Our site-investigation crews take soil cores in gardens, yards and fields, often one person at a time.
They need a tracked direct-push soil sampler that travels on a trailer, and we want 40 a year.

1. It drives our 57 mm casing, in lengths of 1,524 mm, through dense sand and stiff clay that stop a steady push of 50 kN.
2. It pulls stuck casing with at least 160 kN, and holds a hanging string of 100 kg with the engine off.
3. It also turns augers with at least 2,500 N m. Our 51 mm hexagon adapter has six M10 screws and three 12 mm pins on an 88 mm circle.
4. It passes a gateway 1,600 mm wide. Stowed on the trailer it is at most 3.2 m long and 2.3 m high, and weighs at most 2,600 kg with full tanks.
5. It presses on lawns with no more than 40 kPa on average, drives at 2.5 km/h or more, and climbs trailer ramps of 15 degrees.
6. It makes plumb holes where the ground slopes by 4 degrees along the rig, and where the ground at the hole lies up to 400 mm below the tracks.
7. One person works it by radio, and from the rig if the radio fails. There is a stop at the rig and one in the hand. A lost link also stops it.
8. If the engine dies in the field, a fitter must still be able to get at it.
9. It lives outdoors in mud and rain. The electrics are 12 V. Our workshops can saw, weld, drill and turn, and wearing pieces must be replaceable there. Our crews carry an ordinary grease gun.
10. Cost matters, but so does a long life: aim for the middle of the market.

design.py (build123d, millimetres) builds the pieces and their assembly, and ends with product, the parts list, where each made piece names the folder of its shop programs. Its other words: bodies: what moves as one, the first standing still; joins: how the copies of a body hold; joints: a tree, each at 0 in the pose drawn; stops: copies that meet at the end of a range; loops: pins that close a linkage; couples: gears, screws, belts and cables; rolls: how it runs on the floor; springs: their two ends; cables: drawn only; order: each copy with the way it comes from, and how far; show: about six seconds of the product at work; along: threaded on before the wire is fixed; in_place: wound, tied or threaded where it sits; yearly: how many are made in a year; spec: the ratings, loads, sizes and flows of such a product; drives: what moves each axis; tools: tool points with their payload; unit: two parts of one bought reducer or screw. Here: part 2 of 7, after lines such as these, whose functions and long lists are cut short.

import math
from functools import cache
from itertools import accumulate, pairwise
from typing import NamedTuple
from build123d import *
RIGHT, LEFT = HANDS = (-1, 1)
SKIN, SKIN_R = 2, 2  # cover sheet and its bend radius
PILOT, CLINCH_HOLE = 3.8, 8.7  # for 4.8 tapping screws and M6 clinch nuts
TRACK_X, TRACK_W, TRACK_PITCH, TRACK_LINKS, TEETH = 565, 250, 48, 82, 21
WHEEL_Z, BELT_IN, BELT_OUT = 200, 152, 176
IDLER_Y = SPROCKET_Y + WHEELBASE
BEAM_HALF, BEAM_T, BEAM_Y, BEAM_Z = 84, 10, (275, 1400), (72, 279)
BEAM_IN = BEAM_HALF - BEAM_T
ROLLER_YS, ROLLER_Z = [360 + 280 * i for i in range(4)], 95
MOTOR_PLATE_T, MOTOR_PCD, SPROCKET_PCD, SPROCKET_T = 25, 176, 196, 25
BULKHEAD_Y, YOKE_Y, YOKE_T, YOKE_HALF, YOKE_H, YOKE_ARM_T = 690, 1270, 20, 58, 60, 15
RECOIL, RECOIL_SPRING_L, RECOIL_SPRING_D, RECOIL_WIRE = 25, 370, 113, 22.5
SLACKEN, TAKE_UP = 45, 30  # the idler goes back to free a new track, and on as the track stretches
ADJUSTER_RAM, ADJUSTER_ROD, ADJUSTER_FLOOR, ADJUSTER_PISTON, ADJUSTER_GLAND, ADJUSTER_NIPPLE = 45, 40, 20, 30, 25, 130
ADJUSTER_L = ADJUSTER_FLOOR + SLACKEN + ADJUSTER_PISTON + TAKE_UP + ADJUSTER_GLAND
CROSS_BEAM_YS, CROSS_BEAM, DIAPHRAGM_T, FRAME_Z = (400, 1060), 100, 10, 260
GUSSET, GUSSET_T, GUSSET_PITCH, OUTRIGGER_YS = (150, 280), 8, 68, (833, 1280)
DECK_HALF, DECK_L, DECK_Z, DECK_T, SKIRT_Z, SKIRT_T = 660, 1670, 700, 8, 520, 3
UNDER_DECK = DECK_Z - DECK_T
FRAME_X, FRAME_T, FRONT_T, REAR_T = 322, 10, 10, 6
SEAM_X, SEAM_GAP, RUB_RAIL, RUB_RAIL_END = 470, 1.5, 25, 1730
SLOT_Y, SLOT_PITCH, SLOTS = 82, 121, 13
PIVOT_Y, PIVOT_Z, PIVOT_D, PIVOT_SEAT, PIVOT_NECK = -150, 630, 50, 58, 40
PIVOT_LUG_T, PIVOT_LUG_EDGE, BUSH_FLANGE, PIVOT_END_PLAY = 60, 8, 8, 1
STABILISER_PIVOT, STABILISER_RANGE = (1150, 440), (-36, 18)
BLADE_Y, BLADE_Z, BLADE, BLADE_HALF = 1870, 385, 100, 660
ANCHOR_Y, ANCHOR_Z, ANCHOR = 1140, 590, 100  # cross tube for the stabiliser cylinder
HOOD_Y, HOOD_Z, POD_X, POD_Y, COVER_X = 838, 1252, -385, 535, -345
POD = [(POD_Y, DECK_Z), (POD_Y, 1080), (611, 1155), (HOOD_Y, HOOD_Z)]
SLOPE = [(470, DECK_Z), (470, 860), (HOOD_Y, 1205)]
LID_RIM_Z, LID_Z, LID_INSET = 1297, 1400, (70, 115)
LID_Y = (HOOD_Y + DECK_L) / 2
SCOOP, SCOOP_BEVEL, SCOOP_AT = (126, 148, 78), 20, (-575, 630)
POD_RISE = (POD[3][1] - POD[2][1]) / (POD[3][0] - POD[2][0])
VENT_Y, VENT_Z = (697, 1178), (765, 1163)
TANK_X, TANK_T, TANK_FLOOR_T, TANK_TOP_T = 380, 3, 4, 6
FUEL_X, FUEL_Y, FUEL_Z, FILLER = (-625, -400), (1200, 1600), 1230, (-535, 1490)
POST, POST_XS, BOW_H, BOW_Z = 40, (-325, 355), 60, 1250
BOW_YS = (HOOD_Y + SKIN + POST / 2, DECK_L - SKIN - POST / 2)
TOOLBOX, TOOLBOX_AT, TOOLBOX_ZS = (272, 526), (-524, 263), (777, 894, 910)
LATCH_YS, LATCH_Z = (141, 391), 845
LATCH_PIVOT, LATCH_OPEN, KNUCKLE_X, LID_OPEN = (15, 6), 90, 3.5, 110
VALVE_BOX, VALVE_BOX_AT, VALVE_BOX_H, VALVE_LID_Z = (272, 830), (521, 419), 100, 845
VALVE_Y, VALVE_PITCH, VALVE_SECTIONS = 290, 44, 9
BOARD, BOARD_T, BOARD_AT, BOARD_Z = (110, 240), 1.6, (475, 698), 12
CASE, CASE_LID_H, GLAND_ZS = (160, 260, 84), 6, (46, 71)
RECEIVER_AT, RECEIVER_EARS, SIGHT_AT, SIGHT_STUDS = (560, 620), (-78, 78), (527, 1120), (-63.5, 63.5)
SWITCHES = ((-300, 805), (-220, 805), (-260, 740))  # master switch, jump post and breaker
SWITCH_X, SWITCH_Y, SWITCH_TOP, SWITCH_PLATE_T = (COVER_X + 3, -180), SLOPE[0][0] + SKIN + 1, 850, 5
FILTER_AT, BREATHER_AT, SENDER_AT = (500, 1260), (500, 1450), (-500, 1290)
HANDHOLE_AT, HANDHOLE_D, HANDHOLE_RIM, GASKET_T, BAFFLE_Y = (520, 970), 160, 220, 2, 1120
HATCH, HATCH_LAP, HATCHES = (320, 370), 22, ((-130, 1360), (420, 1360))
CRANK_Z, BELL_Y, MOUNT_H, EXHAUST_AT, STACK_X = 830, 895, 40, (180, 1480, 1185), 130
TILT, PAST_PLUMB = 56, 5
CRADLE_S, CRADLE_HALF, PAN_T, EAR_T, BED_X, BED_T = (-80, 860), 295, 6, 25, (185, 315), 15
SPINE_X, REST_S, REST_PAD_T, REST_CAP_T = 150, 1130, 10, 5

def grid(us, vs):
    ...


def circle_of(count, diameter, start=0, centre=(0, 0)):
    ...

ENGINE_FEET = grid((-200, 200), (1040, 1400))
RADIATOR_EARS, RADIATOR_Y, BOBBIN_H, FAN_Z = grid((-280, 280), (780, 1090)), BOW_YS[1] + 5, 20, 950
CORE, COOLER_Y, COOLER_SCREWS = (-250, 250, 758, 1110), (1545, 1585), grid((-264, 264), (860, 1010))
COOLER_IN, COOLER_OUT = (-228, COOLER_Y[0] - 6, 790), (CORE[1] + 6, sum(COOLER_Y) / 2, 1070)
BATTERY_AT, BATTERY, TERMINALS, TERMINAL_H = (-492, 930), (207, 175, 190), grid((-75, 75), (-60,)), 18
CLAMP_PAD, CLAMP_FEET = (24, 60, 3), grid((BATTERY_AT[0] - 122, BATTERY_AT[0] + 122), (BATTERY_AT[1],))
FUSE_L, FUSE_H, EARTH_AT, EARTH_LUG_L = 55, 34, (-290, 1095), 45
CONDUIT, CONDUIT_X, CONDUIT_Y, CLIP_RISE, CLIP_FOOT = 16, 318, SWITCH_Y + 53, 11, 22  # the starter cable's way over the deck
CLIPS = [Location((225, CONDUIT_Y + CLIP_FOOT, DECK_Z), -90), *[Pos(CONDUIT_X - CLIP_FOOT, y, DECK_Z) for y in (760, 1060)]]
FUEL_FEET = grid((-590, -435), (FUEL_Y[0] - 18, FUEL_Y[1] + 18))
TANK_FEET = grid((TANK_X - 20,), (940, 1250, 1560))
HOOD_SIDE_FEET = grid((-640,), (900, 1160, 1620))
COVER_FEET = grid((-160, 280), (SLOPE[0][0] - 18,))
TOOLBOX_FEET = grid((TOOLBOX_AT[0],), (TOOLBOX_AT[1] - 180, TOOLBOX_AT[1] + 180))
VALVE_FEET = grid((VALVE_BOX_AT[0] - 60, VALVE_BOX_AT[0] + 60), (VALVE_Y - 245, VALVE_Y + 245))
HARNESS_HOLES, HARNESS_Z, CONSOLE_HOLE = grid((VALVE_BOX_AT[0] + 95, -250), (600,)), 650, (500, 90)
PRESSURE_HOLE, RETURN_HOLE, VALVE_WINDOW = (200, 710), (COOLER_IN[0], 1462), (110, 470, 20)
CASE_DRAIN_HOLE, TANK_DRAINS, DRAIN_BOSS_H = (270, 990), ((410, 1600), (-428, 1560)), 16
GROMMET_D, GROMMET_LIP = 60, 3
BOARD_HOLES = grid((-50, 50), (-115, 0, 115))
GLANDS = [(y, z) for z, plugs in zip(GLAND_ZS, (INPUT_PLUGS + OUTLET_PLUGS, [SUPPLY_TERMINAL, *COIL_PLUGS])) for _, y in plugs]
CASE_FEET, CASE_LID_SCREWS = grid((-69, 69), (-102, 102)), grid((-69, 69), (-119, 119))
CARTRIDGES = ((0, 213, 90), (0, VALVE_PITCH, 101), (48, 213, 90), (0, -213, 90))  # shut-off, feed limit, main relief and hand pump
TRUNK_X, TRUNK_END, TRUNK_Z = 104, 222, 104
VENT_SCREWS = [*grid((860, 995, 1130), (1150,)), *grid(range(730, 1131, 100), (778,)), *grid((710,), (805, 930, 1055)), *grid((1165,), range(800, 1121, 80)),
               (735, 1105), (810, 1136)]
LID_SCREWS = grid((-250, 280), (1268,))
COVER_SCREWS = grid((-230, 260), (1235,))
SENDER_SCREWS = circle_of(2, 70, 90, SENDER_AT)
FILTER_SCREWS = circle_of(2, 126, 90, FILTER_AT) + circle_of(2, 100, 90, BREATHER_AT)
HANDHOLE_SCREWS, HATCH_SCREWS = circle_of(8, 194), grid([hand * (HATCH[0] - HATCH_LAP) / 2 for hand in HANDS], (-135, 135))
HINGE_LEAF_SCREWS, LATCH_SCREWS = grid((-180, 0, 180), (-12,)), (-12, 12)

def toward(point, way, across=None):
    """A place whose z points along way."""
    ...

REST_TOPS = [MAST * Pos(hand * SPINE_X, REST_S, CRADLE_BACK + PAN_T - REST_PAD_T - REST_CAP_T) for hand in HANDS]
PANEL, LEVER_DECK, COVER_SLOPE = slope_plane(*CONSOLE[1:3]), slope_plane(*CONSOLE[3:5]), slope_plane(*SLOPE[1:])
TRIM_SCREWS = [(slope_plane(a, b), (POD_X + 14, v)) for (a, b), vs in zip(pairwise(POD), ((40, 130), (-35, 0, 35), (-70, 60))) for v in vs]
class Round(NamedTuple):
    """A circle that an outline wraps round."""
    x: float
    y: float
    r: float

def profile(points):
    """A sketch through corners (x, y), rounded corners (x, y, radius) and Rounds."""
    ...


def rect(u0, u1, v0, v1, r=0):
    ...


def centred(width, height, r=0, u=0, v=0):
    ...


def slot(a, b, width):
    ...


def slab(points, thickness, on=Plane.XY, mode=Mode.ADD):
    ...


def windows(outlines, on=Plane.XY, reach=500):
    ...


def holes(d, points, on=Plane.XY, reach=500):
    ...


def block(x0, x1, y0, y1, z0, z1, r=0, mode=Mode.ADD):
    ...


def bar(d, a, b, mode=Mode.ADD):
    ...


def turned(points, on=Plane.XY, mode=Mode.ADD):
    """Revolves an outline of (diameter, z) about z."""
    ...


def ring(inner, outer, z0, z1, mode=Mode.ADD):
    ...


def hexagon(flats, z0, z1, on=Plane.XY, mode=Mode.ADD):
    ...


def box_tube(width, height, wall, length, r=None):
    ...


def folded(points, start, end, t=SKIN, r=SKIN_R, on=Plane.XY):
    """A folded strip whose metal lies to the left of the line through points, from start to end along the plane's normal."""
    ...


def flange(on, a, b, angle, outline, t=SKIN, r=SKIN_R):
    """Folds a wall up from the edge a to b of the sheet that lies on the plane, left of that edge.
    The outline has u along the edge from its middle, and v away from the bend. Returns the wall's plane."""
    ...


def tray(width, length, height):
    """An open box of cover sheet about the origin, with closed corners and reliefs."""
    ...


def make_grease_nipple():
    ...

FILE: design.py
@cache
def make_travel_hub():
    seat = -SPROCKET_T / 2
    with BuildPart() as part:
        turned([(110.1, -30.5), (222, -30.5), (222, seat), (164, seat), (164, 98), (158, 104), (146, 104), (146, 101), (138, 101), (134, 106),
                (0, 106), (0, 60.5), (110.1, 60.5)])
        holes(12, circle_of(8, SPROCKET_PCD))
        for x in (-40, 40):
            hexagon(10, 100, 106, Plane((x, 0, 0)), Mode.SUBTRACT)  # oil plugs
    return part.part


@cache
def make_sprocket():
    tooth = profile([(-140, -13), (-140, 13), (-170, 5, 3), (-170, -5, 3)])
    with BuildPart() as part:
        with BuildSketch():
            Circle(BELT_IN - 0.2)
            with PolarLocations(0, TEETH):
                add(tooth)
        extrude(amount=SPROCKET_T)
        holes(165, [(0, 0)])
        holes(13, circle_of(8, SPROCKET_PCD))
    return part.part


@cache
def axle(half, shoulder):
    with BuildPart() as part:
        turned([(0, -half), (44, -half), (44, -shoulder), (30, -shoulder), (30, shoulder), (44, shoulder), (44, half), (0, half)])
        for end in (-1, 1):
            bar(12, (0, 0, end * half), (0, 0, end * (half - 28)), Mode.SUBTRACT)
    return part.part


def make_roller_axle():
    return axle(BEAM_IN, 66.2)


def make_idler_axle():
    return axle(YOKE_HALF, 50.2)


@cache
def make_roller():
    tread = 2 * (ROLLER_Z - WHEEL_Z + BELT_IN)
    with BuildPart() as part:
        turned([(30.1, -66), (tread, -66), (tread, -43), (48, -40), (48, 40), (tread, 43), (tread, 66), (30.1, 66)])
    return part.part


@cache
def make_idler():
    half = [(30.1, 50), (80, 50), (90, 8), (250, 8), (262, 16), (2 * BELT_IN - 8, 16), (2 * BELT_IN - 0.4, 12)]
    with BuildPart() as part:
        turned(half + [(d, -z) for d, z in reversed(half)])
    return part.part


@cache
def make_yoke_arm():
    with BuildPart() as part:
        slab([(YOKE_Y - 60, WHEEL_Z + YOKE_H / 2), (YOKE_Y - 60, WHEEL_Z - YOKE_H / 2), Round(IDLER_Y, WHEEL_Z, YOKE_H / 2)], YOKE_ARM_T)
        holes(13.5, [(IDLER_Y, WHEEL_Z)])
    return part.part


@cache
def make_yoke_head():
    with BuildPart() as part:
        slab(centred(2 * YOKE_HALF, 108, v=WHEEL_Z), YOKE_T)
        holes(21, [(0, WHEEL_Z)])
    return part.part


@cache
def make_track_adjuster():  # grease cylinder with its filling and bleed nipple
    gland = ADJUSTER_L - ADJUSTER_GLAND
    with BuildPart() as part:
        turned([(0, -38), (20, -38), (20, 0), (65, 0), (65, ADJUSTER_L), (ADJUSTER_ROD, ADJUSTER_L), (ADJUSTER_ROD, gland), (ADJUSTER_RAM, gland),
                (ADJUSTER_RAM, ADJUSTER_FLOOR), (0, ADJUSTER_FLOOR)])
        hexagon(17, 30, 42, Plane((0, 0, ADJUSTER_NIPPLE), z_dir=(1, 0, 0)))
        add(toward((42, 0, ADJUSTER_NIPPLE), (1, 0, 0)) * make_grease_nipple())
    return part.part


@cache
def make_adjuster_ram():  # with spring seat and tie rod
    yoke, start = YOKE_Y - BULKHEAD_Y, ADJUSTER_FLOOR + SLACKEN
    seat, d = yoke - RECOIL_SPRING_L, ADJUSTER_ROD - 0.1
    with BuildPart() as part:
        turned([(0, start), (d, start), (d, seat - 14), (RECOIL_SPRING_D + 4, seat - 14), (RECOIL_SPRING_D + 4, seat), (64, seat), (64, seat + 30),
                (45, seat + 40), (45, yoke - RECOIL), (20, yoke - RECOIL), (20, yoke + YOKE_T + 19), (0, yoke + YOKE_T + 19)])
        ring(0, ADJUSTER_RAM - 0.1, start, start + ADJUSTER_PISTON)
    return part.part


@cache
def make_recoil_spring():
    with BuildPart() as part:
        ring(RECOIL_SPRING_D - 2 * RECOIL_WIRE, RECOIL_SPRING_D, 0, RECOIL_SPRING_L)
    return part.part


@cache
def make_cross_beam():
    with BuildPart() as part:
        box_tube(CROSS_BEAM, CROSS_BEAM, 6, 2 * (TRACK_X - BEAM_HALF))
    return part.part


# ---------------------------------------------------------------- Deck and stabiliser
@cache
def make_frame_plate():
    with BuildPart() as part:
        slab([(FRONT_T, UNDER_DECK), (FRONT_T, SKIRT_Z), (-130, SKIRT_Z), (-130, 370, 90), (50, FRAME_Z, 90), (1200, FRAME_Z, 60),
              (DECK_L - REAR_T, SKIRT_Z), (DECK_L - REAR_T, UNDER_DECK)], FRAME_T)
        windows([rect(85, 530, 560, 640, 20), rect(660, 790, 400, 630, 30), rect(870, 1015, 400, 630, 30)])  # hose ways
        holes(GROMMET_D, [(HARNESS_HOLES[0][1], HARNESS_Z)])
        holes(80.4, [STABILISER_PIVOT])
    return part.part


@cache
def make_frame_gusset():  # a pair braces each frame plate sideways on each cross beam
    toe, top = FRAME_X - GUSSET[0], FRAME_Z + GUSSET[1]
    with BuildPart() as part:
        slab([(toe, FRAME_Z), (FRAME_X - 15, FRAME_Z), (FRAME_X, FRAME_Z + 15), (FRAME_X, top), (FRAME_X - 15, top), (toe, FRAME_Z + 15)], GUSSET_T)
    return part.part


@cache
def make_stabiliser_boss():
    with BuildPart() as part:
        turned([(PIVOT_SEAT, -PIVOT_LUG_T), (80, -PIVOT_LUG_T), (80, 0), (PIVOT_SEAT + 2, 0), (PIVOT_SEAT, -1)])
    return part.part


@cache
def make_anchor_tube():
    with BuildPart() as part:
        box_tube(ANCHOR, 80, 8, 2 * FRAME_X)
    return part.part


@cache
def make_front_plate():
    with BuildPart() as part:
        slab(rect(-SEAM_X, SEAM_X, SKIRT_Z, UNDER_DECK), FRONT_T)
    return part.part


@cache
def make_right_wing():
    """Carries the front plate on to the skirt; its ear closes the rub rail."""
    inner, outer, ear = SEAM_X + SEAM_GAP, DECK_HALF + RUB_RAIL, DECK_Z - RUB_RAIL
    with BuildPart() as part:
        slab([(inner, SKIRT_Z), (DECK_HALF, SKIRT_Z), (DECK_HALF, ear), (outer, ear, 4), (outer, DECK_Z, 4), (DECK_HALF, DECK_Z), (DECK_HALF, UNDER_DECK),
              (inner, UNDER_DECK)], FRONT_T)
    return part.part


@cache
def make_left_wing():
    with BuildPart() as part:
        add(make_right_wing())
        holes(8, [(RECEIVER_AT[0] + x, RECEIVER_AT[1]) for x in RECEIVER_EARS])
        holes(36, [RECEIVER_AT])
    return part.part


@cache
def make_rear_plate():
    with BuildPart() as part:
        slab(rect(-DECK_HALF, DECK_HALF, SKIRT_Z, UNDER_DECK), REAR_T)
        windows([rect(-FRAME_X, FRAME_X, 400, 650, 10)])
    return part.part


@cache
def make_outrigger():
    with BuildPart() as part:
        slab([(FRAME_X + FRAME_T, SKIRT_Z - 40), (DECK_HALF - SKIRT_T, 660), (DECK_HALF - SKIRT_T, UNDER_DECK), (FRAME_X + FRAME_T, UNDER_DECK)], REAR_T)
        holes(70, [(420, 625)])
    return part.part


@cache
def make_deck_plate():
    with BuildPart() as part:
        slab(rect(-DECK_HALF, DECK_HALF, 0, DECK_L), DECK_T)
        windows([rect(-65, 65, 75, 432, 20), rect(-135, 135, 880, 1430, 20), centred(*VALVE_WINDOW, VALVE_BOX_AT[0], VALVE_Y)])
        windows([rect(-170, 130, 500, 720, 20), *[centred(130, 200, 20, hand * 240, 1220) for hand in HANDS]])  # cooling air comes in here
        holes(GROMMET_D, [*HARNESS_HOLES, PRESSURE_HOLE, RETURN_HOLE, CASE_DRAIN_HOLE, *TANK_DRAINS])
        holes(11, ENGINE_FEET)
        holes(20, grid(POST_XS, BOW_YS) + [(top.position.X, top.position.Y) for top in REST_TOPS])  # vent and drain the welded posts
        holes(8, [EARTH_AT] + CLAMP_FEET + FUEL_FEET + TANK_FEET + HOOD_SIDE_FEET + COVER_FEET + TOOLBOX_FEET + VALVE_FEET)
        holes(6, [(clip.position.X, clip.position.Y) for clip in CLIPS])
        holes(6, CASE_FEET, Plane((*BOARD_AT, 0)))
    return part.part


@cache
def make_skirt():
    middles = [SLOT_Y + SLOT_PITCH * i for i in range(SLOTS)]
    with BuildPart() as part:
        slab(rect(FRONT_T, DECK_L - REAR_T, SKIRT_Z, UNDER_DECK), SKIRT_T)
        windows([[(y - 60, 540, 14), (y + 2, 540, 14), (y + 60, 654, 14), (y - 2, 654, 14)] for y in middles])
        holes(6, [(y - 45, SKIRT_Z + 10) for y in middles])
    return part.part


@cache
def make_rub_rail():
    with BuildPart() as part:
        box_tube(RUB_RAIL, RUB_RAIL, 2, RUB_RAIL_END - FRONT_T)
    return part.part


@cache
def make_rear_rail():
    with BuildPart() as part:
        box_tube(RUB_RAIL, RUB_RAIL, 2, 2 * DECK_HALF)
    return part.part


@cache
def make_pivot_lug():
    with BuildPart() as part:
        slab([(0, SKIRT_Z), (0, DECK_Z), Round(PIVOT_Y - 5, PIVOT_Z + 10, 92)], PIVOT_LUG_T)
        fillet([edge for edge in part.edges().filter_by(Plane.XY) if edge.center().X < -1], PIVOT_LUG_EDGE)
        holes(PIVOT_SEAT, [(PIVOT_Y, PIVOT_Z)])
    return part.part


@cache
def make_hood_post():
    with BuildPart() as part:
        box_tube(POST, POST, 3, BOW_Z - BOW_H / 2 - DECK_Z)
    return part.part


@cache
def make_hood_bow():
    start = POST_XS[0] - POST / 2
    with BuildPart() as part:
        box_tube(POST, BOW_H, 2, POST_XS[1] - POST_XS[0] + POST)
        holes(PILOT, [(z - BOW_Z, x - start) for x, z in LID_SCREWS + COVER_SCREWS], Plane.YZ)
    return part.part


@cache
def make_rest_post():
    height = REST_TOPS[0].position.Z - DECK_Z
    with BuildPart() as part:
        box_tube(POST, POST, 3, height + POST)
        split(bisect_by=Plane(Location((0, 0, height), (90 - TILT, 0, 0))), keep=Keep.BOTTOM)
    return part.part


@cache
def make_rest_cap():
    with BuildPart() as part:
        slab(centred(46, 54, 4), REST_CAP_T)
    return part.part


@cache
def make_rest_pad():
    with BuildPart() as part:
        slab(centred(44, 52, 4), REST_PAD_T)
    return part.part


@cache
def make_stabiliser_tube():
    with BuildPart() as part:
        box_tube(BLADE, BLADE, 6, 2 * BLADE_HALF)
    return part.part


@cache
def make_stabiliser_arm():
    with BuildPart() as part:
        slab([Round(*STABILISER_PIVOT, 45), (BLADE_Y - BLADE / 2, BLADE_Z - 38), (BLADE_Y - BLADE / 2, BLADE_Z + 38)], EAR_T)
        holes(PIVOT_NECK, [STABILISER_PIVOT])
    return part.part


RACK_RAIL = (BLADE_Y + 50, BLADE_Z + 110)


@cache
def make_stabiliser_end():
    with BuildPart() as part:
        slab([(BLADE_Y - 55, BLADE_Z - 75, 12), (BLADE_Y + 115, BLADE_Z - 60, 12), Round(*RACK_RAIL, 28), (BLADE_Y - 55, BLADE_Z + 55, 12)], 10)
        holes(12, [RACK_RAIL, (BLADE_Y, BLADE_Z - 30)])
    return part.part


@cache
def make_rack_rail():
    with BuildPart() as part:
        ring(29, 35, 0, 2 * BLADE_HALF)
    return part.part


# ---------------------------------------------------------------- Power unit
@cache
def make_engine_mount():
    with BuildPart() as part:
        turned([(0, 14), (10, 14), (10, 0), (60, 0), (52, MOUNT_H / 2), (60, MOUNT_H), (10, MOUNT_H), (10, MOUNT_H + 23), (0, MOUNT_H + 23)])
    return part.part


@cache
def make_radiator_mount():
    with BuildPart() as part:
        turned([(0, -13), (8, -13), (8, 0), (30, 0), (30, BOBBIN_H), (8, BOBBIN_H), (8, BOBBIN_H + 16), (0, BOBBIN_H + 16)])
    return part.part


PUMP_BOLTS, AIR_BOLTS, AIR_SHELF_Z = grid((-73, 73), (CRANK_Z,)), grid((-140,), (1120, 1280)), 1130  # SAE B two-bolt flange
MUFFLER_BOLTS = grid((EXHAUST_AT[0],), (EXHAUST_AT[1] - 92, EXHAUST_AT[1] + 92))
AIR_D, AIR_STUB_Y, AIR_STUBS = 50, (1000, 1030), ((-235, AIR_SHELF_Z + 75), (-137, 1100))  # of the cleaner and of the manifold


def air_stub(x, z):
    tip, root = AIR_STUB_Y
    bar(AIR_D, (x, tip, z), (x, root, z))
    bar(AIR_D - 6, (x, tip, z), (x, root + 40, z), Mode.SUBTRACT)


@cache
def make_engine():
    feet, (ex, ey, ez) = DECK_Z + MOUNT_H, EXHAUST_AT
    with BuildPart() as part:
        block(-130, 130, 980, 1450, feet, 1060, 20)  # crankcase
        block(-110, 110, 1030, 1400, 645, feet, 30)  # sump
        block(-105, 105, 990, 1440, 1060, 1150, 15)  # head
        block(-70, 70, 1005, 1390, 1150, 1205, 30)  # rocker cover
        bar(45, (-25, 1300, 1205), (-25, 1300, 1230))  # oil filler
        bar(12, (-122, 1360, 1050), (-122, 1360, 1240))  # dipstick
        block(-170, -100, AIR_STUB_Y[1], 1340, 1070, AIR_SHELF_Z, 5)  # inlet manifold
        air_stub(*AIR_STUBS[1])
        block(-185, -125, 1130, 1310, 900, 1020, 12)  # injection pump with its stop solenoid
        turned([(0, 0), (200, 0), (340, 45), (340, 90), (0, 90)], Plane((0, BELL_Y, CRANK_Z), z_dir=(0, 1, 0)))  # flywheel housing
        bar(101.6, (0, BELL_Y, CRANK_Z), (0, BELL_Y + 12, CRANK_Z), Mode.SUBTRACT)  # SAE B pilot
        bar(22.2, (0, BELL_Y, CRANK_Z), (0, BELL_Y + 45, CRANK_Z), Mode.SUBTRACT)  # splined coupling
        bar(90, (165, 1075, 860), (165, 1270, 860))  # starter
        bar(125, (180, 1230, 990), (180, 1370, 990))  # alternator
        bar(60, (125, 1030, 1105), (125, 1440, 1105))  # exhaust manifold
        bar(110, (ex - 10, 1425, 1115), (ex - 10, ey + 10, 1115))  # exhaust elbow
        bar(50, (ex, ey - 20, 1115), (ex, ey - 20, ez - 5))
        block(ex - 35, ex + 35, ey - 106, ey + 106, ez - 12, ez, 12)
        bar(130, (0, 1450, CRANK_Z), (0, 1480, CRANK_Z))  # crank pulley
        bar(100, (0, 1450, FAN_Z), (0, 1525, FAN_Z))  # fan hub
        with Locations(*[Location((0, 1515, FAN_Z), (0, 60 * i, 0)) * Location((0, 0, 110), (0, 0, 20)) for i in range(6)]):
            Box(70, 3, 150)
        for y in sorted({y for _, y in ENGINE_FEET}):
            block(-230, 230, y - 30, y + 30, feet, feet + 10, 10)
        holes(11, ENGINE_FEET, Plane.XY.offset(feet), 11)
        holes(12, PUMP_BOLTS, Plane.XZ.offset(-BELL_Y), 25)
        holes(8, AIR_BOLTS, Plane.XY.offset(AIR_SHELF_Z), 18)
        holes(8, MUFFLER_BOLTS, Plane.XY.offset(ez), 12)
    return part.part


@cache
def make_pump():
    """Along z from its SAE B flange."""
    with BuildPart() as part:
        slab([Round(-73, 0, 16), Round(0, -1, 60), Round(73, 0, 16), Round(0, 1, 60)], 14)
        holes(13.5, grid((-73, 73), (0,)))
        turned([(0, -41), (22.1, -41), (22.1, -9), (101.5, -9), (101.5, 0), (0, 0)])
        block(-56, 56, -70, 70, 14, 215, 25)
        block(-35, 35, 70, 105, 110, 200, 5)  # load-sensing, pressure and power regulator
        bar(62, (0, -20, 85), (62, -20, 85))
        bar(36, (0, 20, 185), (62, 20, 185))
    return part.part


@cache
def make_muffler():
    ex, ey, ez = EXHAUST_AT
    with BuildPart() as part:
        block(ex - 35, ex + 35, ey - 106, ey + 106, ez, ez + 8, 12)
        holes(9, MUFFLER_BOLTS, Plane.XY.offset(ez), 9)
        bar(50, (ex, ey, ez), (ex, ey, 1290))
        bar(150, (-150, ey, 1290), (230, ey, 1290))
        bar(80, (STACK_X, ey, 1290), (STACK_X, ey, 1530))
        bar(76, (STACK_X, ey, 1370), (STACK_X, ey, 1530), Mode.SUBTRACT)
        with Locations(Location((STACK_X, ey + 38, 1529), (-25, 0, 0)) * Pos(0, -39, 0)):
            Cylinder(42, 3)  # rain flap
    return part.part


@cache
def make_air_cleaner():
    (x, z), front = AIR_STUBS[0], AIR_STUB_Y[1]
    with BuildPart() as part:
        block(-250, -120, 1100, 1300, AIR_SHELF_Z, AIR_SHELF_Z + 6, 8)
        holes(9, AIR_BOLTS, Plane.XY.offset(AIR_SHELF_Z), 7)
        turned([(0, 0), (146, 0), (146, 240), (156, 240), (156, 290), (140, 300), (0, 300)], Plane((x, front, z), z_dir=(0, 1, 0)))
        air_stub(x, z)
        bar(AIR_D, (x - 40, front + 40, z), (x - 100, front + 40, z))  # inlet
        bar(AIR_D - 6, (x - 60, front + 40, z), (x - 100, front + 40, z), Mode.SUBTRACT)
    return part.part


@cache
def make_intake_hose():
    """A moulded U from the air cleaner to the manifold, with a worm-drive clip on each end."""
    cleaner, manifold = ends = [Plane((x, AIR_STUB_Y[0], z), z_dir=(0, 1, 0)) for x, z in AIR_STUBS]
    outer = AIR_D + 8
    with BuildPart() as part:
        bend = Axis((cleaner.origin + manifold.origin) / 2, (manifold.origin - cleaner.origin).cross(cleaner.z_dir))
        revolve(cleaner * Face(Wire.make_circle(outer / 2), [Wire.make_circle(AIR_D / 2)]), bend, 180)
        for end in ends:
            turned([(AIR_D, 0), (outer, 0), (outer, 10), (outer + 2, 10), (outer + 2, 22), (outer, 22), (outer, 28), (AIR_D, 28)], end)
    return part.part


@cache
def make_radiator():
    (front, face), back = COOLER_Y, RADIATOR_Y - BOBBIN_H
    with BuildPart() as part:
        block(*CORE[:2], face, back, *CORE[2:])
        for z in (CORE[2] - 50, CORE[3]):
            block(-255, 255, front, back - 8, z, z + 50, 12)
        for x, z in RADIATOR_EARS:
            slab(slot((x, z), (0.8 * x, z), 36), 6, Plane.XZ.offset(-back))
        holes(9, RADIATOR_EARS, Plane.XZ.offset(-back), 7)
        for x, z in COOLER_SCREWS:
            slab(slot((x, z), (0.8 * x, z), 26), 12, Plane.XZ.offset(-face - 12))
        holes(8, COOLER_SCREWS, Plane.XZ.offset(-face), 13)
        bar(45, (-220, 1580, CORE[3] + 50), (-220, 1580, CORE[3] + 75))
    return part.part


def core_outline(inset):
    return rect(*[edge + inset * (-1) ** i for i, edge in enumerate(CORE)], 5)


@cache
def make_radiator_frame():  # closes the engine bay round the core, so that hot air can't come back
    with BuildPart() as part:
        slab(rect(POST_XS[0] + POST / 2, POST_XS[1] - POST / 2, DECK_Z, BOW_Z - BOW_H / 2), 3)
        windows([core_outline(12)])
        holes(9, RADIATOR_EARS)
    return part.part


@cache
def make_radiator_seal():
    with BuildPart() as part:
        slab(core_outline(1), BOBBIN_H)
        windows([core_outline(11)])
    return part.part


@cache
def make_oil_cooler():
    """Lies on the radiator's face, so that the engine's fan blows through it first."""
    front, back = COOLER_Y
    with BuildPart() as part:
        block(*CORE[:2], front, back, CORE[2] + 2, CORE[3] - 2)
        turned([(396, 0), (404, 0), (404, 28), (396, 28)], Plane((0, front, FAN_Z), z_dir=(0, -1, 0)))  # fan cowl
        for x, z in COOLER_SCREWS:
            slab(slot((x, z), (0.8 * x, z), 26), 6, Plane.XZ.offset(-back))
        holes(9, COOLER_SCREWS, Plane.XZ.offset(-back), 7)
        for mouth, inward in ((COOLER_IN, (0, 10, 0)), (COOLER_OUT, (-10, 0, 0))):
            bar(34, mouth, Vector(mouth) + inward)
    return part.part


@cache
def make_battery():
    with BuildPart() as part:
        slab(centred(*BATTERY[:2], 6), BATTERY[2])
        fillet(part.edges().group_by(Axis.Z)[-1], 3)
        for x, y in TERMINALS:
            bar(24, (x, y, BATTERY[2]), (x, y, BATTERY[2] + TERMINAL_H))
    return part.part


@cache
def make_clamp_pad():  # takes up the battery's tolerance
    with BuildPart() as part:
        slab(centred(*CLAMP_PAD[:2], 3), CLAMP_PAD[2])
    return part.part


@cache
def make_battery_clamp():
    half, top = BATTERY[0] / 2 + 0.2, BATTERY[2] + CLAMP_PAD[2]
    with BuildPart() as part:
        folded([(half - 30, top), (half, top), (half, 0), (half + 30, 0)], -30, 30, on=Plane.XZ)
        holes(9, [(CLAMP_FEET[1][0] - BATTERY_AT[0], 0)])
    return part.part


@cache
def make_main_fuse():
    """About the battery's plus pole, under its cover."""
    with BuildPart() as part:
        block(-20, 20, -FUSE_L, 20, 0, FUSE_H, 6)
        ring(0, 24, 0, TERMINAL_H, Mode.SUBTRACT)
    return part.part

@cache
def make_earth_lug():
    with BuildPart() as part:
        slab(slot((0, 0), (16, 0), 20), 3)
        holes(8.4, [(0, 0)])
        slab(centred(14, 14, 4, v=7), EARTH_LUG_L - 20, Plane.YZ.offset(20))
    return part.part


@cache
def make_cable_clip():
    with BuildPart() as part:
        block(-9, CLIP_FOOT, -8, 8, 0, 2)
        bar(2 * CLIP_RISE - 1, (CLIP_FOOT, -8, CLIP_RISE), (CLIP_FOOT, 8, CLIP_RISE))
        holes(CONDUIT, [(CLIP_FOOT, CLIP_RISE)], Plane.XZ)
        holes(6.6, [(0, 0)])
    return part.part


@cache
def make_switch_plate():
    """Welded to the deck behind a notch of the centre cover, well ahead of the fuel tank; the covers come off without unwiring."""
    with BuildPart() as part:
        slab([(SWITCH_X[0], DECK_Z), (SWITCH_X[1], DECK_Z), (SWITCH_X[1], SWITCH_TOP, 6), (SWITCH_X[0], SWITCH_TOP, 6)], SWITCH_PLATE_T)
        holes(22.5, SWITCHES)
    return part.part


@cache
def make_valve_bank():
    half = VALVE_PITCH * VALVE_SECTIONS / 2
    with BuildPart() as part:
        block(-75, 75, -half - 30, half + 30, 0, 90, 6)
        block(-75, 75, -half - 62, half + 62, 0, 8, 6)
        holes(9, [(x - VALVE_BOX_AT[0], y - VALVE_Y) for x, y in VALVE_FEET])
        with Locations(*[(0, VALVE_PITCH * (i + 0.5) - half, 55) for i in range(VALVE_SECTIONS)]):
            Cylinder(18, 250, rotation=(0, 90, 0))  # a solenoid at each end of the spool
            with Locations((-TRUNK_X, 0, 28), (TRUNK_X, 0, 28)):
                Box(28, 28, 30)
            with Locations((0, 0, 40)):
                Box(120, VALVE_PITCH - 4, 12)
        for x in (-TRUNK_X, TRUNK_X):
            block(x - 10, x + 10, -half, TRUNK_END, TRUNK_Z - 6, TRUNK_Z + 6)  # wiring trunk
        for x, y, z in CARTRIDGES:
            bar(22, (x, y, z - 30), (x, y, z), Mode.SUBTRACT)
    return part.part


@cache
def make_cartridge_valve():
    with BuildPart() as part:
        turned([(0, -28), (22, -28), (22, 8), (32, 8), (32, 36), (0, 36)])
        hexagon(27, 0, 8)
    return part.part


@cache
def make_relief_valve():
    with BuildPart() as part:
        turned([(0, -28), (22, -28), (22, 24), (10, 24), (10, 40), (0, 40)])
        hexagon(27, 0, 8)
        hexagon(16, 24, 30)  # locks the setting screw
    return part.part


@cache
def make_hand_pump():
    with BuildPart() as part:
        turned([(0, -28), (22, -28), (22, 20), (14, 20), (14, 26), (0, 26)])
        hexagon(27, 0, 8)
        bar(22, (-20, 0, 33), (55, 0, 33))
        bar(16, (15, 0, 33), (55, 0, 33), Mode.SUBTRACT)  # takes a 16 mm bar
    return part.part


@cache
def make_board_case():
    """Its fixing screws lie in wells outside the lid's seal."""
    width, length, height = CASE
    with BuildPart() as part:
        slab(centred(width, length, 6), height)
        for outline in (centred(width - 8, 180, 4), centred(BOARD[0] + 6, length - 8, 4)):
            slab(outline, height, Plane.XY.offset(3), Mode.SUBTRACT)
        for x, y in BOARD_HOLES:
            bar(6, (x, y, 3), (x, y, BOARD_Z))
        holes(3, BOARD_HOLES, Plane.XY.offset(BOARD_Z), 7)
        with Locations(*[(x, y, height) for x, y in CASE_FEET]):
            CounterBoreHole(3.3, 6, height - 10)
        holes(6, CASE_LID_SCREWS, Plane.XY.offset(height), 14)
        holes(16, GLANDS, Plane.YZ.offset(width / 2), 5)
    return part.part


@cache
def make_board_case_lid():
    with BuildPart() as part:
        slab(centred(*CASE[:2], 6), CASE_LID_H)
        slab(centred(*BOARD, 4), CASE_LID_H - 3, mode=Mode.SUBTRACT)
        holes(6.6, CASE_LID_SCREWS)
    return part.part


@cache
def make_cable_gland():
    with BuildPart() as part:
        turned([(0, -8), (16, -8), (16, 8), (19, 8), (19, 16), (14, 20), (0, 20)])
        hexagon(19, 0, 4)
        Hole(5.5)
    return part.part


@cache
def make_driver_board():
    with BuildPart() as part:
        slab(centred(*BOARD), BOARD_T)
        holes(3.2, BOARD_HOLES)
    return part.part


@cache
def make_receiver():
    with BuildPart() as part:
        slab(centred(180, 120, 8), 6)
        slab(centred(130, 130, 10), 45)
        ring(26, 34, -FRONT_T - 8, 0)  # cable gland
        holes(9, grid(RECEIVER_EARS, (0,)))
    return part.part


# ---------------------------------------------------------------- Tanks
TANK_WALL_Z, TANK_R = DECK_Z + TANK_FLOOR_T, 4
SUCTION_AT, CASE_DRAINS = (905, 790), ((905, 960), (972, 1000), (990, 960), (1008, 1000))  # from pump, both travel motors and auger motor
HAND_SUCTION_AT = (CASE_DRAIN_HOLE[1], 800)


@cache
def make_oil_tank_floor():
    with BuildPart() as part:
        slab([(TANK_X, HOOD_Y), (DECK_HALF, HOOD_Y, TANK_R + TANK_T), (DECK_HALF, DECK_L, TANK_R + TANK_T), (TANK_X, DECK_L),
              (TANK_X, 1590), (TANK_X - 38, 1590, 8), (TANK_X - 38, 910, 8), (TANK_X, 910)], TANK_FLOOR_T)
        holes(9, TANK_FEET)
        holes(24, TANK_DRAINS[:1])
    return part.part


@cache
def make_oil_tank_shell():
    with BuildPart() as part:
        folded([(TANK_X, HOOD_Y), (DECK_HALF, HOOD_Y), (DECK_HALF, DECK_L), (TANK_X, DECK_L)], TANK_WALL_Z, HOOD_Z - TANK_TOP_T, TANK_T, TANK_R)
        holes(10.5, [(SIGHT_AT[0], SIGHT_AT[1] + z) for z in SIGHT_STUDS], Plane.XZ.offset(-HOOD_Y), 10)
    return part.part


@cache
def make_oil_tank_wall():
    with BuildPart() as part:
        slab(rect(HOOD_Y + TANK_T, DECK_L - TANK_T, TANK_WALL_Z, HOOD_Z - TANK_TOP_T), TANK_T)
        holes(36, [SUCTION_AT])
        holes(12, [*CASE_DRAINS, HAND_SUCTION_AT])
    return part.part


@cache
def make_suction_stub():
    with BuildPart() as part:
        ring(36, 40, 0, 45)
    return part.part


@cache
def make_drain_stub():
    with BuildPart() as part:
        ring(12, 15, 0, 45)
    return part.part


@cache
def make_oil_tank_top():
    with BuildPart() as part:
        slab([(TANK_X, HOOD_Y), (DECK_HALF, HOOD_Y, TANK_R + TANK_T), (DECK_HALF, DECK_L, TANK_R + TANK_T), (TANK_X, DECK_L)], TANK_TOP_T)
        holes(92, [FILTER_AT])
        holes(42, [BREATHER_AT])
        holes(6, FILTER_SCREWS)
        holes(HANDHOLE_D, [HANDHOLE_AT])
        holes(6, HANDHOLE_SCREWS, Plane((*HANDHOLE_AT, 0)))
    return part.part


@cache
def make_oil_tank_baffle():  # between return and suction; its cut corners let the tank drain
    inner, outer, low = TANK_X + TANK_T, DECK_HALF - TANK_T, TANK_WALL_Z
    with BuildPart() as part:
        slab([(inner + 30, low), (outer - 30, low), (outer, low + 30), (outer, 1000), (inner, 1000), (inner, low + 30)], TANK_T)
    return part.part


@cache
def make_cleaning_cover():
    with BuildPart() as part:
        ring(0, HANDHOLE_RIM, 0, TANK_TOP_T)
        holes(6.6, HANDHOLE_SCREWS)
    return part.part


@cache
def make_cover_gasket():
    with BuildPart() as part:
        ring(HANDHOLE_D, HANDHOLE_RIM, 0, GASKET_T)
        holes(6.6, HANDHOLE_SCREWS)
    return part.part


@cache
def make_drain_boss():
    with BuildPart() as part:
        ring(22, 40, -DRAIN_BOSS_H, 0)  # M22 x 1.5
    return part.part


@cache
def make_drain_plug():  # DIN 910
    with BuildPart() as part:
        turned([(0, -14), (22, -14), (22, 0), (27, 0), (27, 4), (0, 4)])
        hexagon(19, 4, 12)
    return part.part


@cache
def make_return_filter():
    with BuildPart() as part:
        turned([(0, -240), (90, -240), (90, 0), (146, 0), (146, 8), (96, 8), (96, 60), (80, 72), (0, 72)])
        holes(6.6, circle_of(2, 126, 90))
        bar(38, (0, 0, 45), (-65, 0, 45))
    return part.part


@cache
def make_breather():
    with BuildPart() as part:
        turned([(0, -90), (40, -90), (40, 0), (120, 0), (120, 8), (45, 8), (45, 25), (74, 25), (74, 55), (60, 62), (0, 62)])
        holes(6.6, circle_of(2, 100, 90))
    return part.part


@cache
def make_sight_glass():
    with BuildPart() as part:
        slab(centred(34, 165, 8), 18)
        block(-7, 7, -50, 50, 15, 18, 5, Mode.SUBTRACT)
        for y in SIGHT_STUDS:
            bar(10, (0, y, 0), (0, y, -14))
    return part.part


@cache
def make_fuel_tank_floor():
    with BuildPart() as part:
        slab(rect(*FUEL_X, FUEL_Y[0] - 32, FUEL_Y[1] + 32, 8), TANK_FLOOR_T)
        holes(9, FUEL_FEET)
        holes(24, TANK_DRAINS[1:])
    return part.part


@cache
def make_fuel_tank_shell():
    with BuildPart() as part:
        folded([(FUEL_X[1], FUEL_Y[1]), (FUEL_X[0], FUEL_Y[1]), (FUEL_X[0], FUEL_Y[0]), (FUEL_X[1], FUEL_Y[0])], TANK_WALL_Z, FUEL_Z, TANK_T, TANK_R)
    return part.part


@cache
def make_fuel_tank_wall():
    with BuildPart() as part:
        slab(rect(FUEL_Y[0] + TANK_T, FUEL_Y[1] - TANK_T, TANK_WALL_Z, FUEL_Z), TANK_T)
    return part.part


@cache
def make_fuel_tank_top():
    with BuildPart() as part:
        slab(rect(*FUEL_X, *FUEL_Y), TANK_TOP_T)
        holes(50, [FILLER])
        holes(42, [SENDER_AT])
        holes(6, SENDER_SCREWS)
    return part.part


@cache
def make_fuel_sender():  # level sender with the pick-up and return pipes
    with BuildPart() as part:
        turned([(0, -505), (36, -505), (36, 0), (90, 0), (90, 8), (40, 8), (40, 35), (0, 35)])
        holes(6.6, circle_of(2, 70, 90))
    return part.part


NECK_H = LID_Z + 28 - FUEL_Z - TANK_TOP_T


@cache
def make_filler_neck():
    with BuildPart() as part:
        turned([(50, 0), (60, 0), (60, NECK_H - 28), (57, NECK_H - 28), (57, NECK_H - 23), (60, NECK_H - 23), (60, NECK_H - 1.5), (57, NECK_H), (50, NECK_H)])
    return part.part


@cache
def make_filler_cap():
    with BuildPart() as part:
        turned([(60, -22), (150, -22), (150, 7), (144, 10), (0, 10), (0, 0), (60, 0)])
        with Locations((0, 0, -8)), PolarLocations(75, 24):
            Box(6, 8, 28)
    return part.part


# ---------------------------------------------------------------- Hood and boxes
SKIN_OUT = SKIN + SKIN_R


@cache
def make_hood_side():
    wall, low = Plane.YZ.offset(-DECK_HALF), DECK_Z + SKIN_OUT
    with BuildPart() as part:
        slab([(POD_Y, low), (DECK_L, low), (DECK_L, HOOD_Z), POD[3], (*POD[2], SKIN_OUT), (*POD[1], SKIN_OUT)], SKIN, wall)
        flange(wall, (POD_Y, low), (DECK_L, low), 90, [(-567.5, 0), (567.5, 0), (530, 30), (-530, 30)])
        holes(9, HOOD_SIDE_FEET, Plane.XY.offset(DECK_Z), 5)
        windows([[(VENT_Y[0] + 26, VENT_Z[0] + 24), (VENT_Y[1] - 26, VENT_Z[0] + 24), (VENT_Y[1] - 26, VENT_Z[1] - 24), (850, VENT_Z[1] - 24), (VENT_Y[0] + 26, 1080)]], wall, 5)
        holes(CLINCH_HOLE, VENT_SCREWS, wall, 5)
    return part.part


@cache
def make_hood_front():
    with BuildPart() as part:
        folded([*POD[:0:-1], (POD_Y, DECK_Z + SKIN_OUT)], SKIN - DECK_HALF, COVER_X - SKIN - 1, on=Plane.YZ)
        for plane, spot in TRIM_SCREWS:
            holes(PILOT, [spot], plane, 5)
    return part.part


@cache
def make_hood_rear():
    wall = Plane.XZ.offset(-DECK_L)
    with BuildPart() as part:
        slab(rect(SKIN - DECK_HALF, TANK_X - 1, DECK_Z + SKIN_OUT, HOOD_Z), SKIN, wall)
        windows([slot((x - 65, z), (x + 65, z), 10) for x, z in grid(range(-210, 300, 150), range(735, 1200, 15))], wall, 5)
        holes(5.5, COVER_SCREWS, wall, 5)
    return part.part


@cache
def make_hood_scoop():
    """A raised box on the slope, bevelled along its front; drawn upside down, its front toward +y."""
    half, deep, bend = SCOOP[0] / 2 - SKIN_OUT, SCOOP[2] - SKIN_OUT, SKIN_OUT * math.tan(math.pi / 8)
    edge, wide = SCOOP_BEVEL + bend, half + 1.5
    rear, front = (edge - SCOOP[1]) / 2, (edge + SCOOP[1]) / 2
    cheek = [(rear, 0), (front - SCOOP_BEVEL + SKIN_OUT, 0), (front, SCOOP_BEVEL - SKIN_OUT), (front, deep), (rear, deep - POD_RISE * SCOOP[1])]
    with BuildPart() as part:
        slab(rect(-half, half, -SCOOP[1], -edge), SKIN)
        run = SCOOP_BEVEL * math.sqrt(2) - 2 * bend
        bevel = flange(Plane.XY, (half, -edge), (-half, -edge), 45, rect(-wide, wide, 0, run))
        flange(bevel, (wide, run), (-wide, run), 45, rect(-wide, wide, 0, SCOOP[2] - edge - POD_RISE * SKIN))
        flange(Plane.XY, (-half, -edge), (-half, -SCOOP[1]), 90, cheek)
        flange(Plane.XY, (half, -SCOOP[1]), (half, -edge), 90, [(-u, v) for u, v in cheek])
    return part.part


@cache
def make_vent_panel():
    """The service door to the battery and the engine's side. Two triangles of holes shrink away from opposite corners."""
    sizes = (44, 38, 32, 26, 22, 18)
    with BuildPart() as part:
        slab([(VENT_Y[0], VENT_Z[0], 5), (VENT_Y[1], VENT_Z[0], 5), (VENT_Y[1], VENT_Z[1], 5), (840, VENT_Z[1], 5), (VENT_Y[0], 1103, 5)], SKIN)
        for rank, d in enumerate(sizes):
            steps = [(sum(sizes[row:rank]) + 10 * (rank - row), sum(sizes[:row]) + 14 * row) for row in range(rank + 1)]
            holes(d, [(1108 - u, 1115 - v) for u, v in steps] + [(757 + u, 812 + v) for u, v in steps])
        holes(6.6, VENT_SCREWS)
    return part.part


class Hip(NamedTuple):
    """A sloping side of the hood top: its angle, the half width of the flat top, and what its two bends take."""
    angle: float
    flat: float
    length: float
    upper: float
    lower: float
    rim_half: float


def hip(half, inset):
    slope = math.atan2(LID_Z - LID_RIM_Z, inset)
    upper, lower = SKIN_OUT * math.tan(slope / 2), SKIN_OUT * math.tan(math.pi / 4 - slope / 2)
    return Hip(math.degrees(slope), half - inset - upper, inset / math.cos(slope), upper, lower, half - SKIN - 0.8)


END_HIP, LONG_HIP = hip(DECK_HALF, LID_INSET[0]), hip((DECK_L - HOOD_Y) / 2, LID_INSET[1])


@cache
def make_hood_top():
    """Drawn upside down about its middle."""
    top, narrow, wide = centred(2 * END_HIP.flat, 2 * LONG_HIP.flat), END_HIP.flat, END_HIP.rim_half
    run = LONG_HIP.length - LONG_HIP.upper - LONG_HIP.lower
    with BuildPart() as part:
        slab(top, SKIN)
        for a, b in (top[:2], top[2:]):
            slope = flange(Plane.XY, a, b, LONG_HIP.angle, [(-narrow, 0), (narrow, 0), (wide, run), (-wide, run)])
            flange(slope, (wide, run), (-wide, run), 90 - LONG_HIP.angle, rect(-wide, wide, 0, LID_RIM_Z - HOOD_Z - LONG_HIP.lower))
        holes(5.5, [(x, LID_Z - z) for x, z in LID_SCREWS], Plane.XZ)
        holes(70, [(FILLER[0], LID_Y - FILLER[1])], reach=5)
        holes(100, [(STACK_X, LID_Y - EXHAUST_AT[1])], reach=5)
        for middle in (Plane((x, LID_Y - y, 0)) for x, y in HATCHES):
            windows([centred(*[size - 2 * HATCH_LAP for size in HATCH], 20)], middle, 5)
            holes(7, HATCH_SCREWS, middle, 5)
    return part.part


@cache
def make_hatch():  # one over dipstick, oil filler, air cleaner and radiator cap, one over the oil tank's filler and filter
    with BuildPart() as part:
        slab(centred(*HATCH, 20), SKIN)
        holes(6.6, HATCH_SCREWS)
    return part.part


@cache
def make_hood_top_end():
    """Its seams to the hood top are welded and dressed."""
    slope = Plane(Location((DECK_HALF - LID_INSET[0], 0, 0), (0, -END_HIP.angle, -90)))
    narrow, wide, run = LONG_HIP.flat + LONG_HIP.upper, LONG_HIP.rim_half + SKIN, END_HIP.length - END_HIP.lower
    with BuildPart() as part:
        slab([(-narrow, 0), (narrow, 0), (wide, run), (-wide, run)], SKIN, slope)
        flange(slope, (wide, run), (-wide, run), 90 - END_HIP.angle, rect(-wide, wide, 0, LID_RIM_Z - HOOD_Z - END_HIP.lower))
    return part.part


@cache
def make_centre_cover():
    post = COVER_SLOPE.to_local_coords(COVER_SLOPE.intersect(Axis(REST_TOPS[1].position, (0, 0, 1))))
    with BuildPart() as part:
        folded([(HOOD_Y, HOOD_Z - 1), *SLOPE[:0:-1], (SLOPE[0][0], DECK_Z + SKIN), (SLOPE[0][0] - 34, DECK_Z + SKIN)], COVER_X, TANK_X - SKIN - 1, on=Plane.YZ)
        for row, d in enumerate((48, 48, 40, 32, 24)):
            holes(d, grid(range(-270, 300, 90), (40 - 62 * row,)), COVER_SLOPE, 5)
        windows([centred(54, 86, 6, hand * post.X, post.Y) for hand in HANDS], COVER_SLOPE, 5)
        holes(9, COVER_FEET, Plane.XY.offset(DECK_Z), 5)
        block(COVER_X, SWITCH_X[1] - 8, SLOPE[0][0] - 40, SWITCH_Y, DECK_Z, SWITCH_TOP - 8, mode=Mode.SUBTRACT)  # round the battery's switches
        holes(5.5, COVER_SCREWS, Plane.XZ.offset(-HOOD_Y), 5)
    return part.part


@cache
def make_cover_cheek_right():
    with BuildPart() as part:
        slab([SLOPE[0], (POD_Y + 20, DECK_Z), (POD_Y + 20, 880), (HOOD_Y, 1150), *POD[:0:-1], (POD_Y, 925), SLOPE[1]], SKIN)
    return part.part


@cache
def make_cover_cheek_left():
    with BuildPart() as part:
        slab([SLOPE[0], (HOOD_Y, DECK_Z), SLOPE[2], (*SLOPE[1], SKIN_OUT)], SKIN)
    return part.part


@cache
def make_cover_trim():
    end = Vector(POD[3]) + (Vector(POD[2]) - Vector(POD[3])).normalized() * 4
    with BuildPart() as part:
        folded([(POD_Y, DECK_Z + SKIN_OUT), *POD[1:3], (end.X, end.Y)], POD_X, COVER_X - SKIN, r=SKIN_OUT, on=Plane.YZ)
        for plane, spot in TRIM_SCREWS:
            holes(5.5, [spot], plane, 5)
    return part.part


TOOLBOX_HOLES = [(x - TOOLBOX_AT[0], y - TOOLBOX_AT[1]) for x, y in TOOLBOX_FEET]


@cache
def make_toolbox_plinth():
    with BuildPart() as part:
        tray(*TOOLBOX, TOOLBOX_ZS[0] - DECK_Z)
        holes(9, TOOLBOX_HOLES)
    return part.part


@cache
def make_plinth_spacer():
    with BuildPart() as part:
        ring(10, 16, 0, TOOLBOX_ZS[0] - DECK_Z - SKIN)
    return part.part


@cache
def make_toolbox():
    with BuildPart() as part:
        tray(*TOOLBOX, TOOLBOX_ZS[1] - TOOLBOX_ZS[0])
        holes(9, TOOLBOX_HOLES)
        holes(PILOT, [(y + k - TOOLBOX_AT[1], LATCH_Z - TOOLBOX_ZS[0]) for y in LATCH_YS for k in LATCH_SCREWS], Plane.YZ.offset(-TOOLBOX[0] / 2), 5)
        holes(PILOT, [(y, z + TOOLBOX_ZS[1] - TOOLBOX_ZS[0]) for y, z in HINGE_LEAF_SCREWS], Plane.YZ.offset(TOOLBOX[0] / 2), 5)
    return part.part


@cache
def make_toolbox_lid():
    with BuildPart() as part:
        tray(*TOOLBOX, TOOLBOX_ZS[2] - TOOLBOX_ZS[1])
    return part.part


LID_HINGE_HALF, KNUCKLE_HALF = 220, 110


@cache
def make_box_hinge_leaf():  # with the pin, and two tabs that stop the open lid
    with BuildPart() as part:
        block(0, 1.5, -LID_HINGE_HALF, LID_HINGE_HALF, -20, -3.5)
        holes(5.5, HINGE_LEAF_SCREWS, Plane.YZ)
        bar(3, (KNUCKLE_X, -LID_HINGE_HALF, 0), (KNUCKLE_X, LID_HINGE_HALF, 0))
        for y0, y1 in ((-LID_HINGE_HALF, -KNUCKLE_HALF - 0.2), (KNUCKLE_HALF + 0.2, LID_HINGE_HALF)):
            block(0, 1.5, y0, y1, -4, -0.5)
            bar(6, (KNUCKLE_X, y0, 0), (KNUCKLE_X, y1, 0))
            slab(rect(1.5 - KNUCKLE_X, 3 - KNUCKLE_X, y0, y1), 11, Plane(Location((KNUCKLE_X, 0, 0), (0, LID_OPEN, 0))))
    return part.part


@cache
def make_lid_hinge_leaf():
    with BuildPart() as part:
        block(0, 1.5, -LID_HINGE_HALF, LID_HINGE_HALF, 3.5, 11)
        block(0, 1.5, -KNUCKLE_HALF, KNUCKLE_HALF, 0.5, 4)
        bar(6, (KNUCKLE_X, -KNUCKLE_HALF, 0), (KNUCKLE_X, KNUCKLE_HALF, 0))
        holes(3.1, [(KNUCKLE_X, 0)], Plane.XZ)
    return part.part


@cache
def make_latch_base():
    """On the wall z = 0, its screws at the origin."""
    y, z = LATCH_PIVOT
    with BuildPart() as part:
        block(-22, 22, -9, y - 5.5, 0, 3)
        block(-22, 22, y - 9, y - 5.5, 0, z + 5)  # stops the open lever
        block(-8, 8, y - 9, y + 3, 0, z + 3)
        bar(4, (-30, y, z), (30, y, z))
        holes(5.5, grid(LATCH_SCREWS, (0,)))
    return part.part
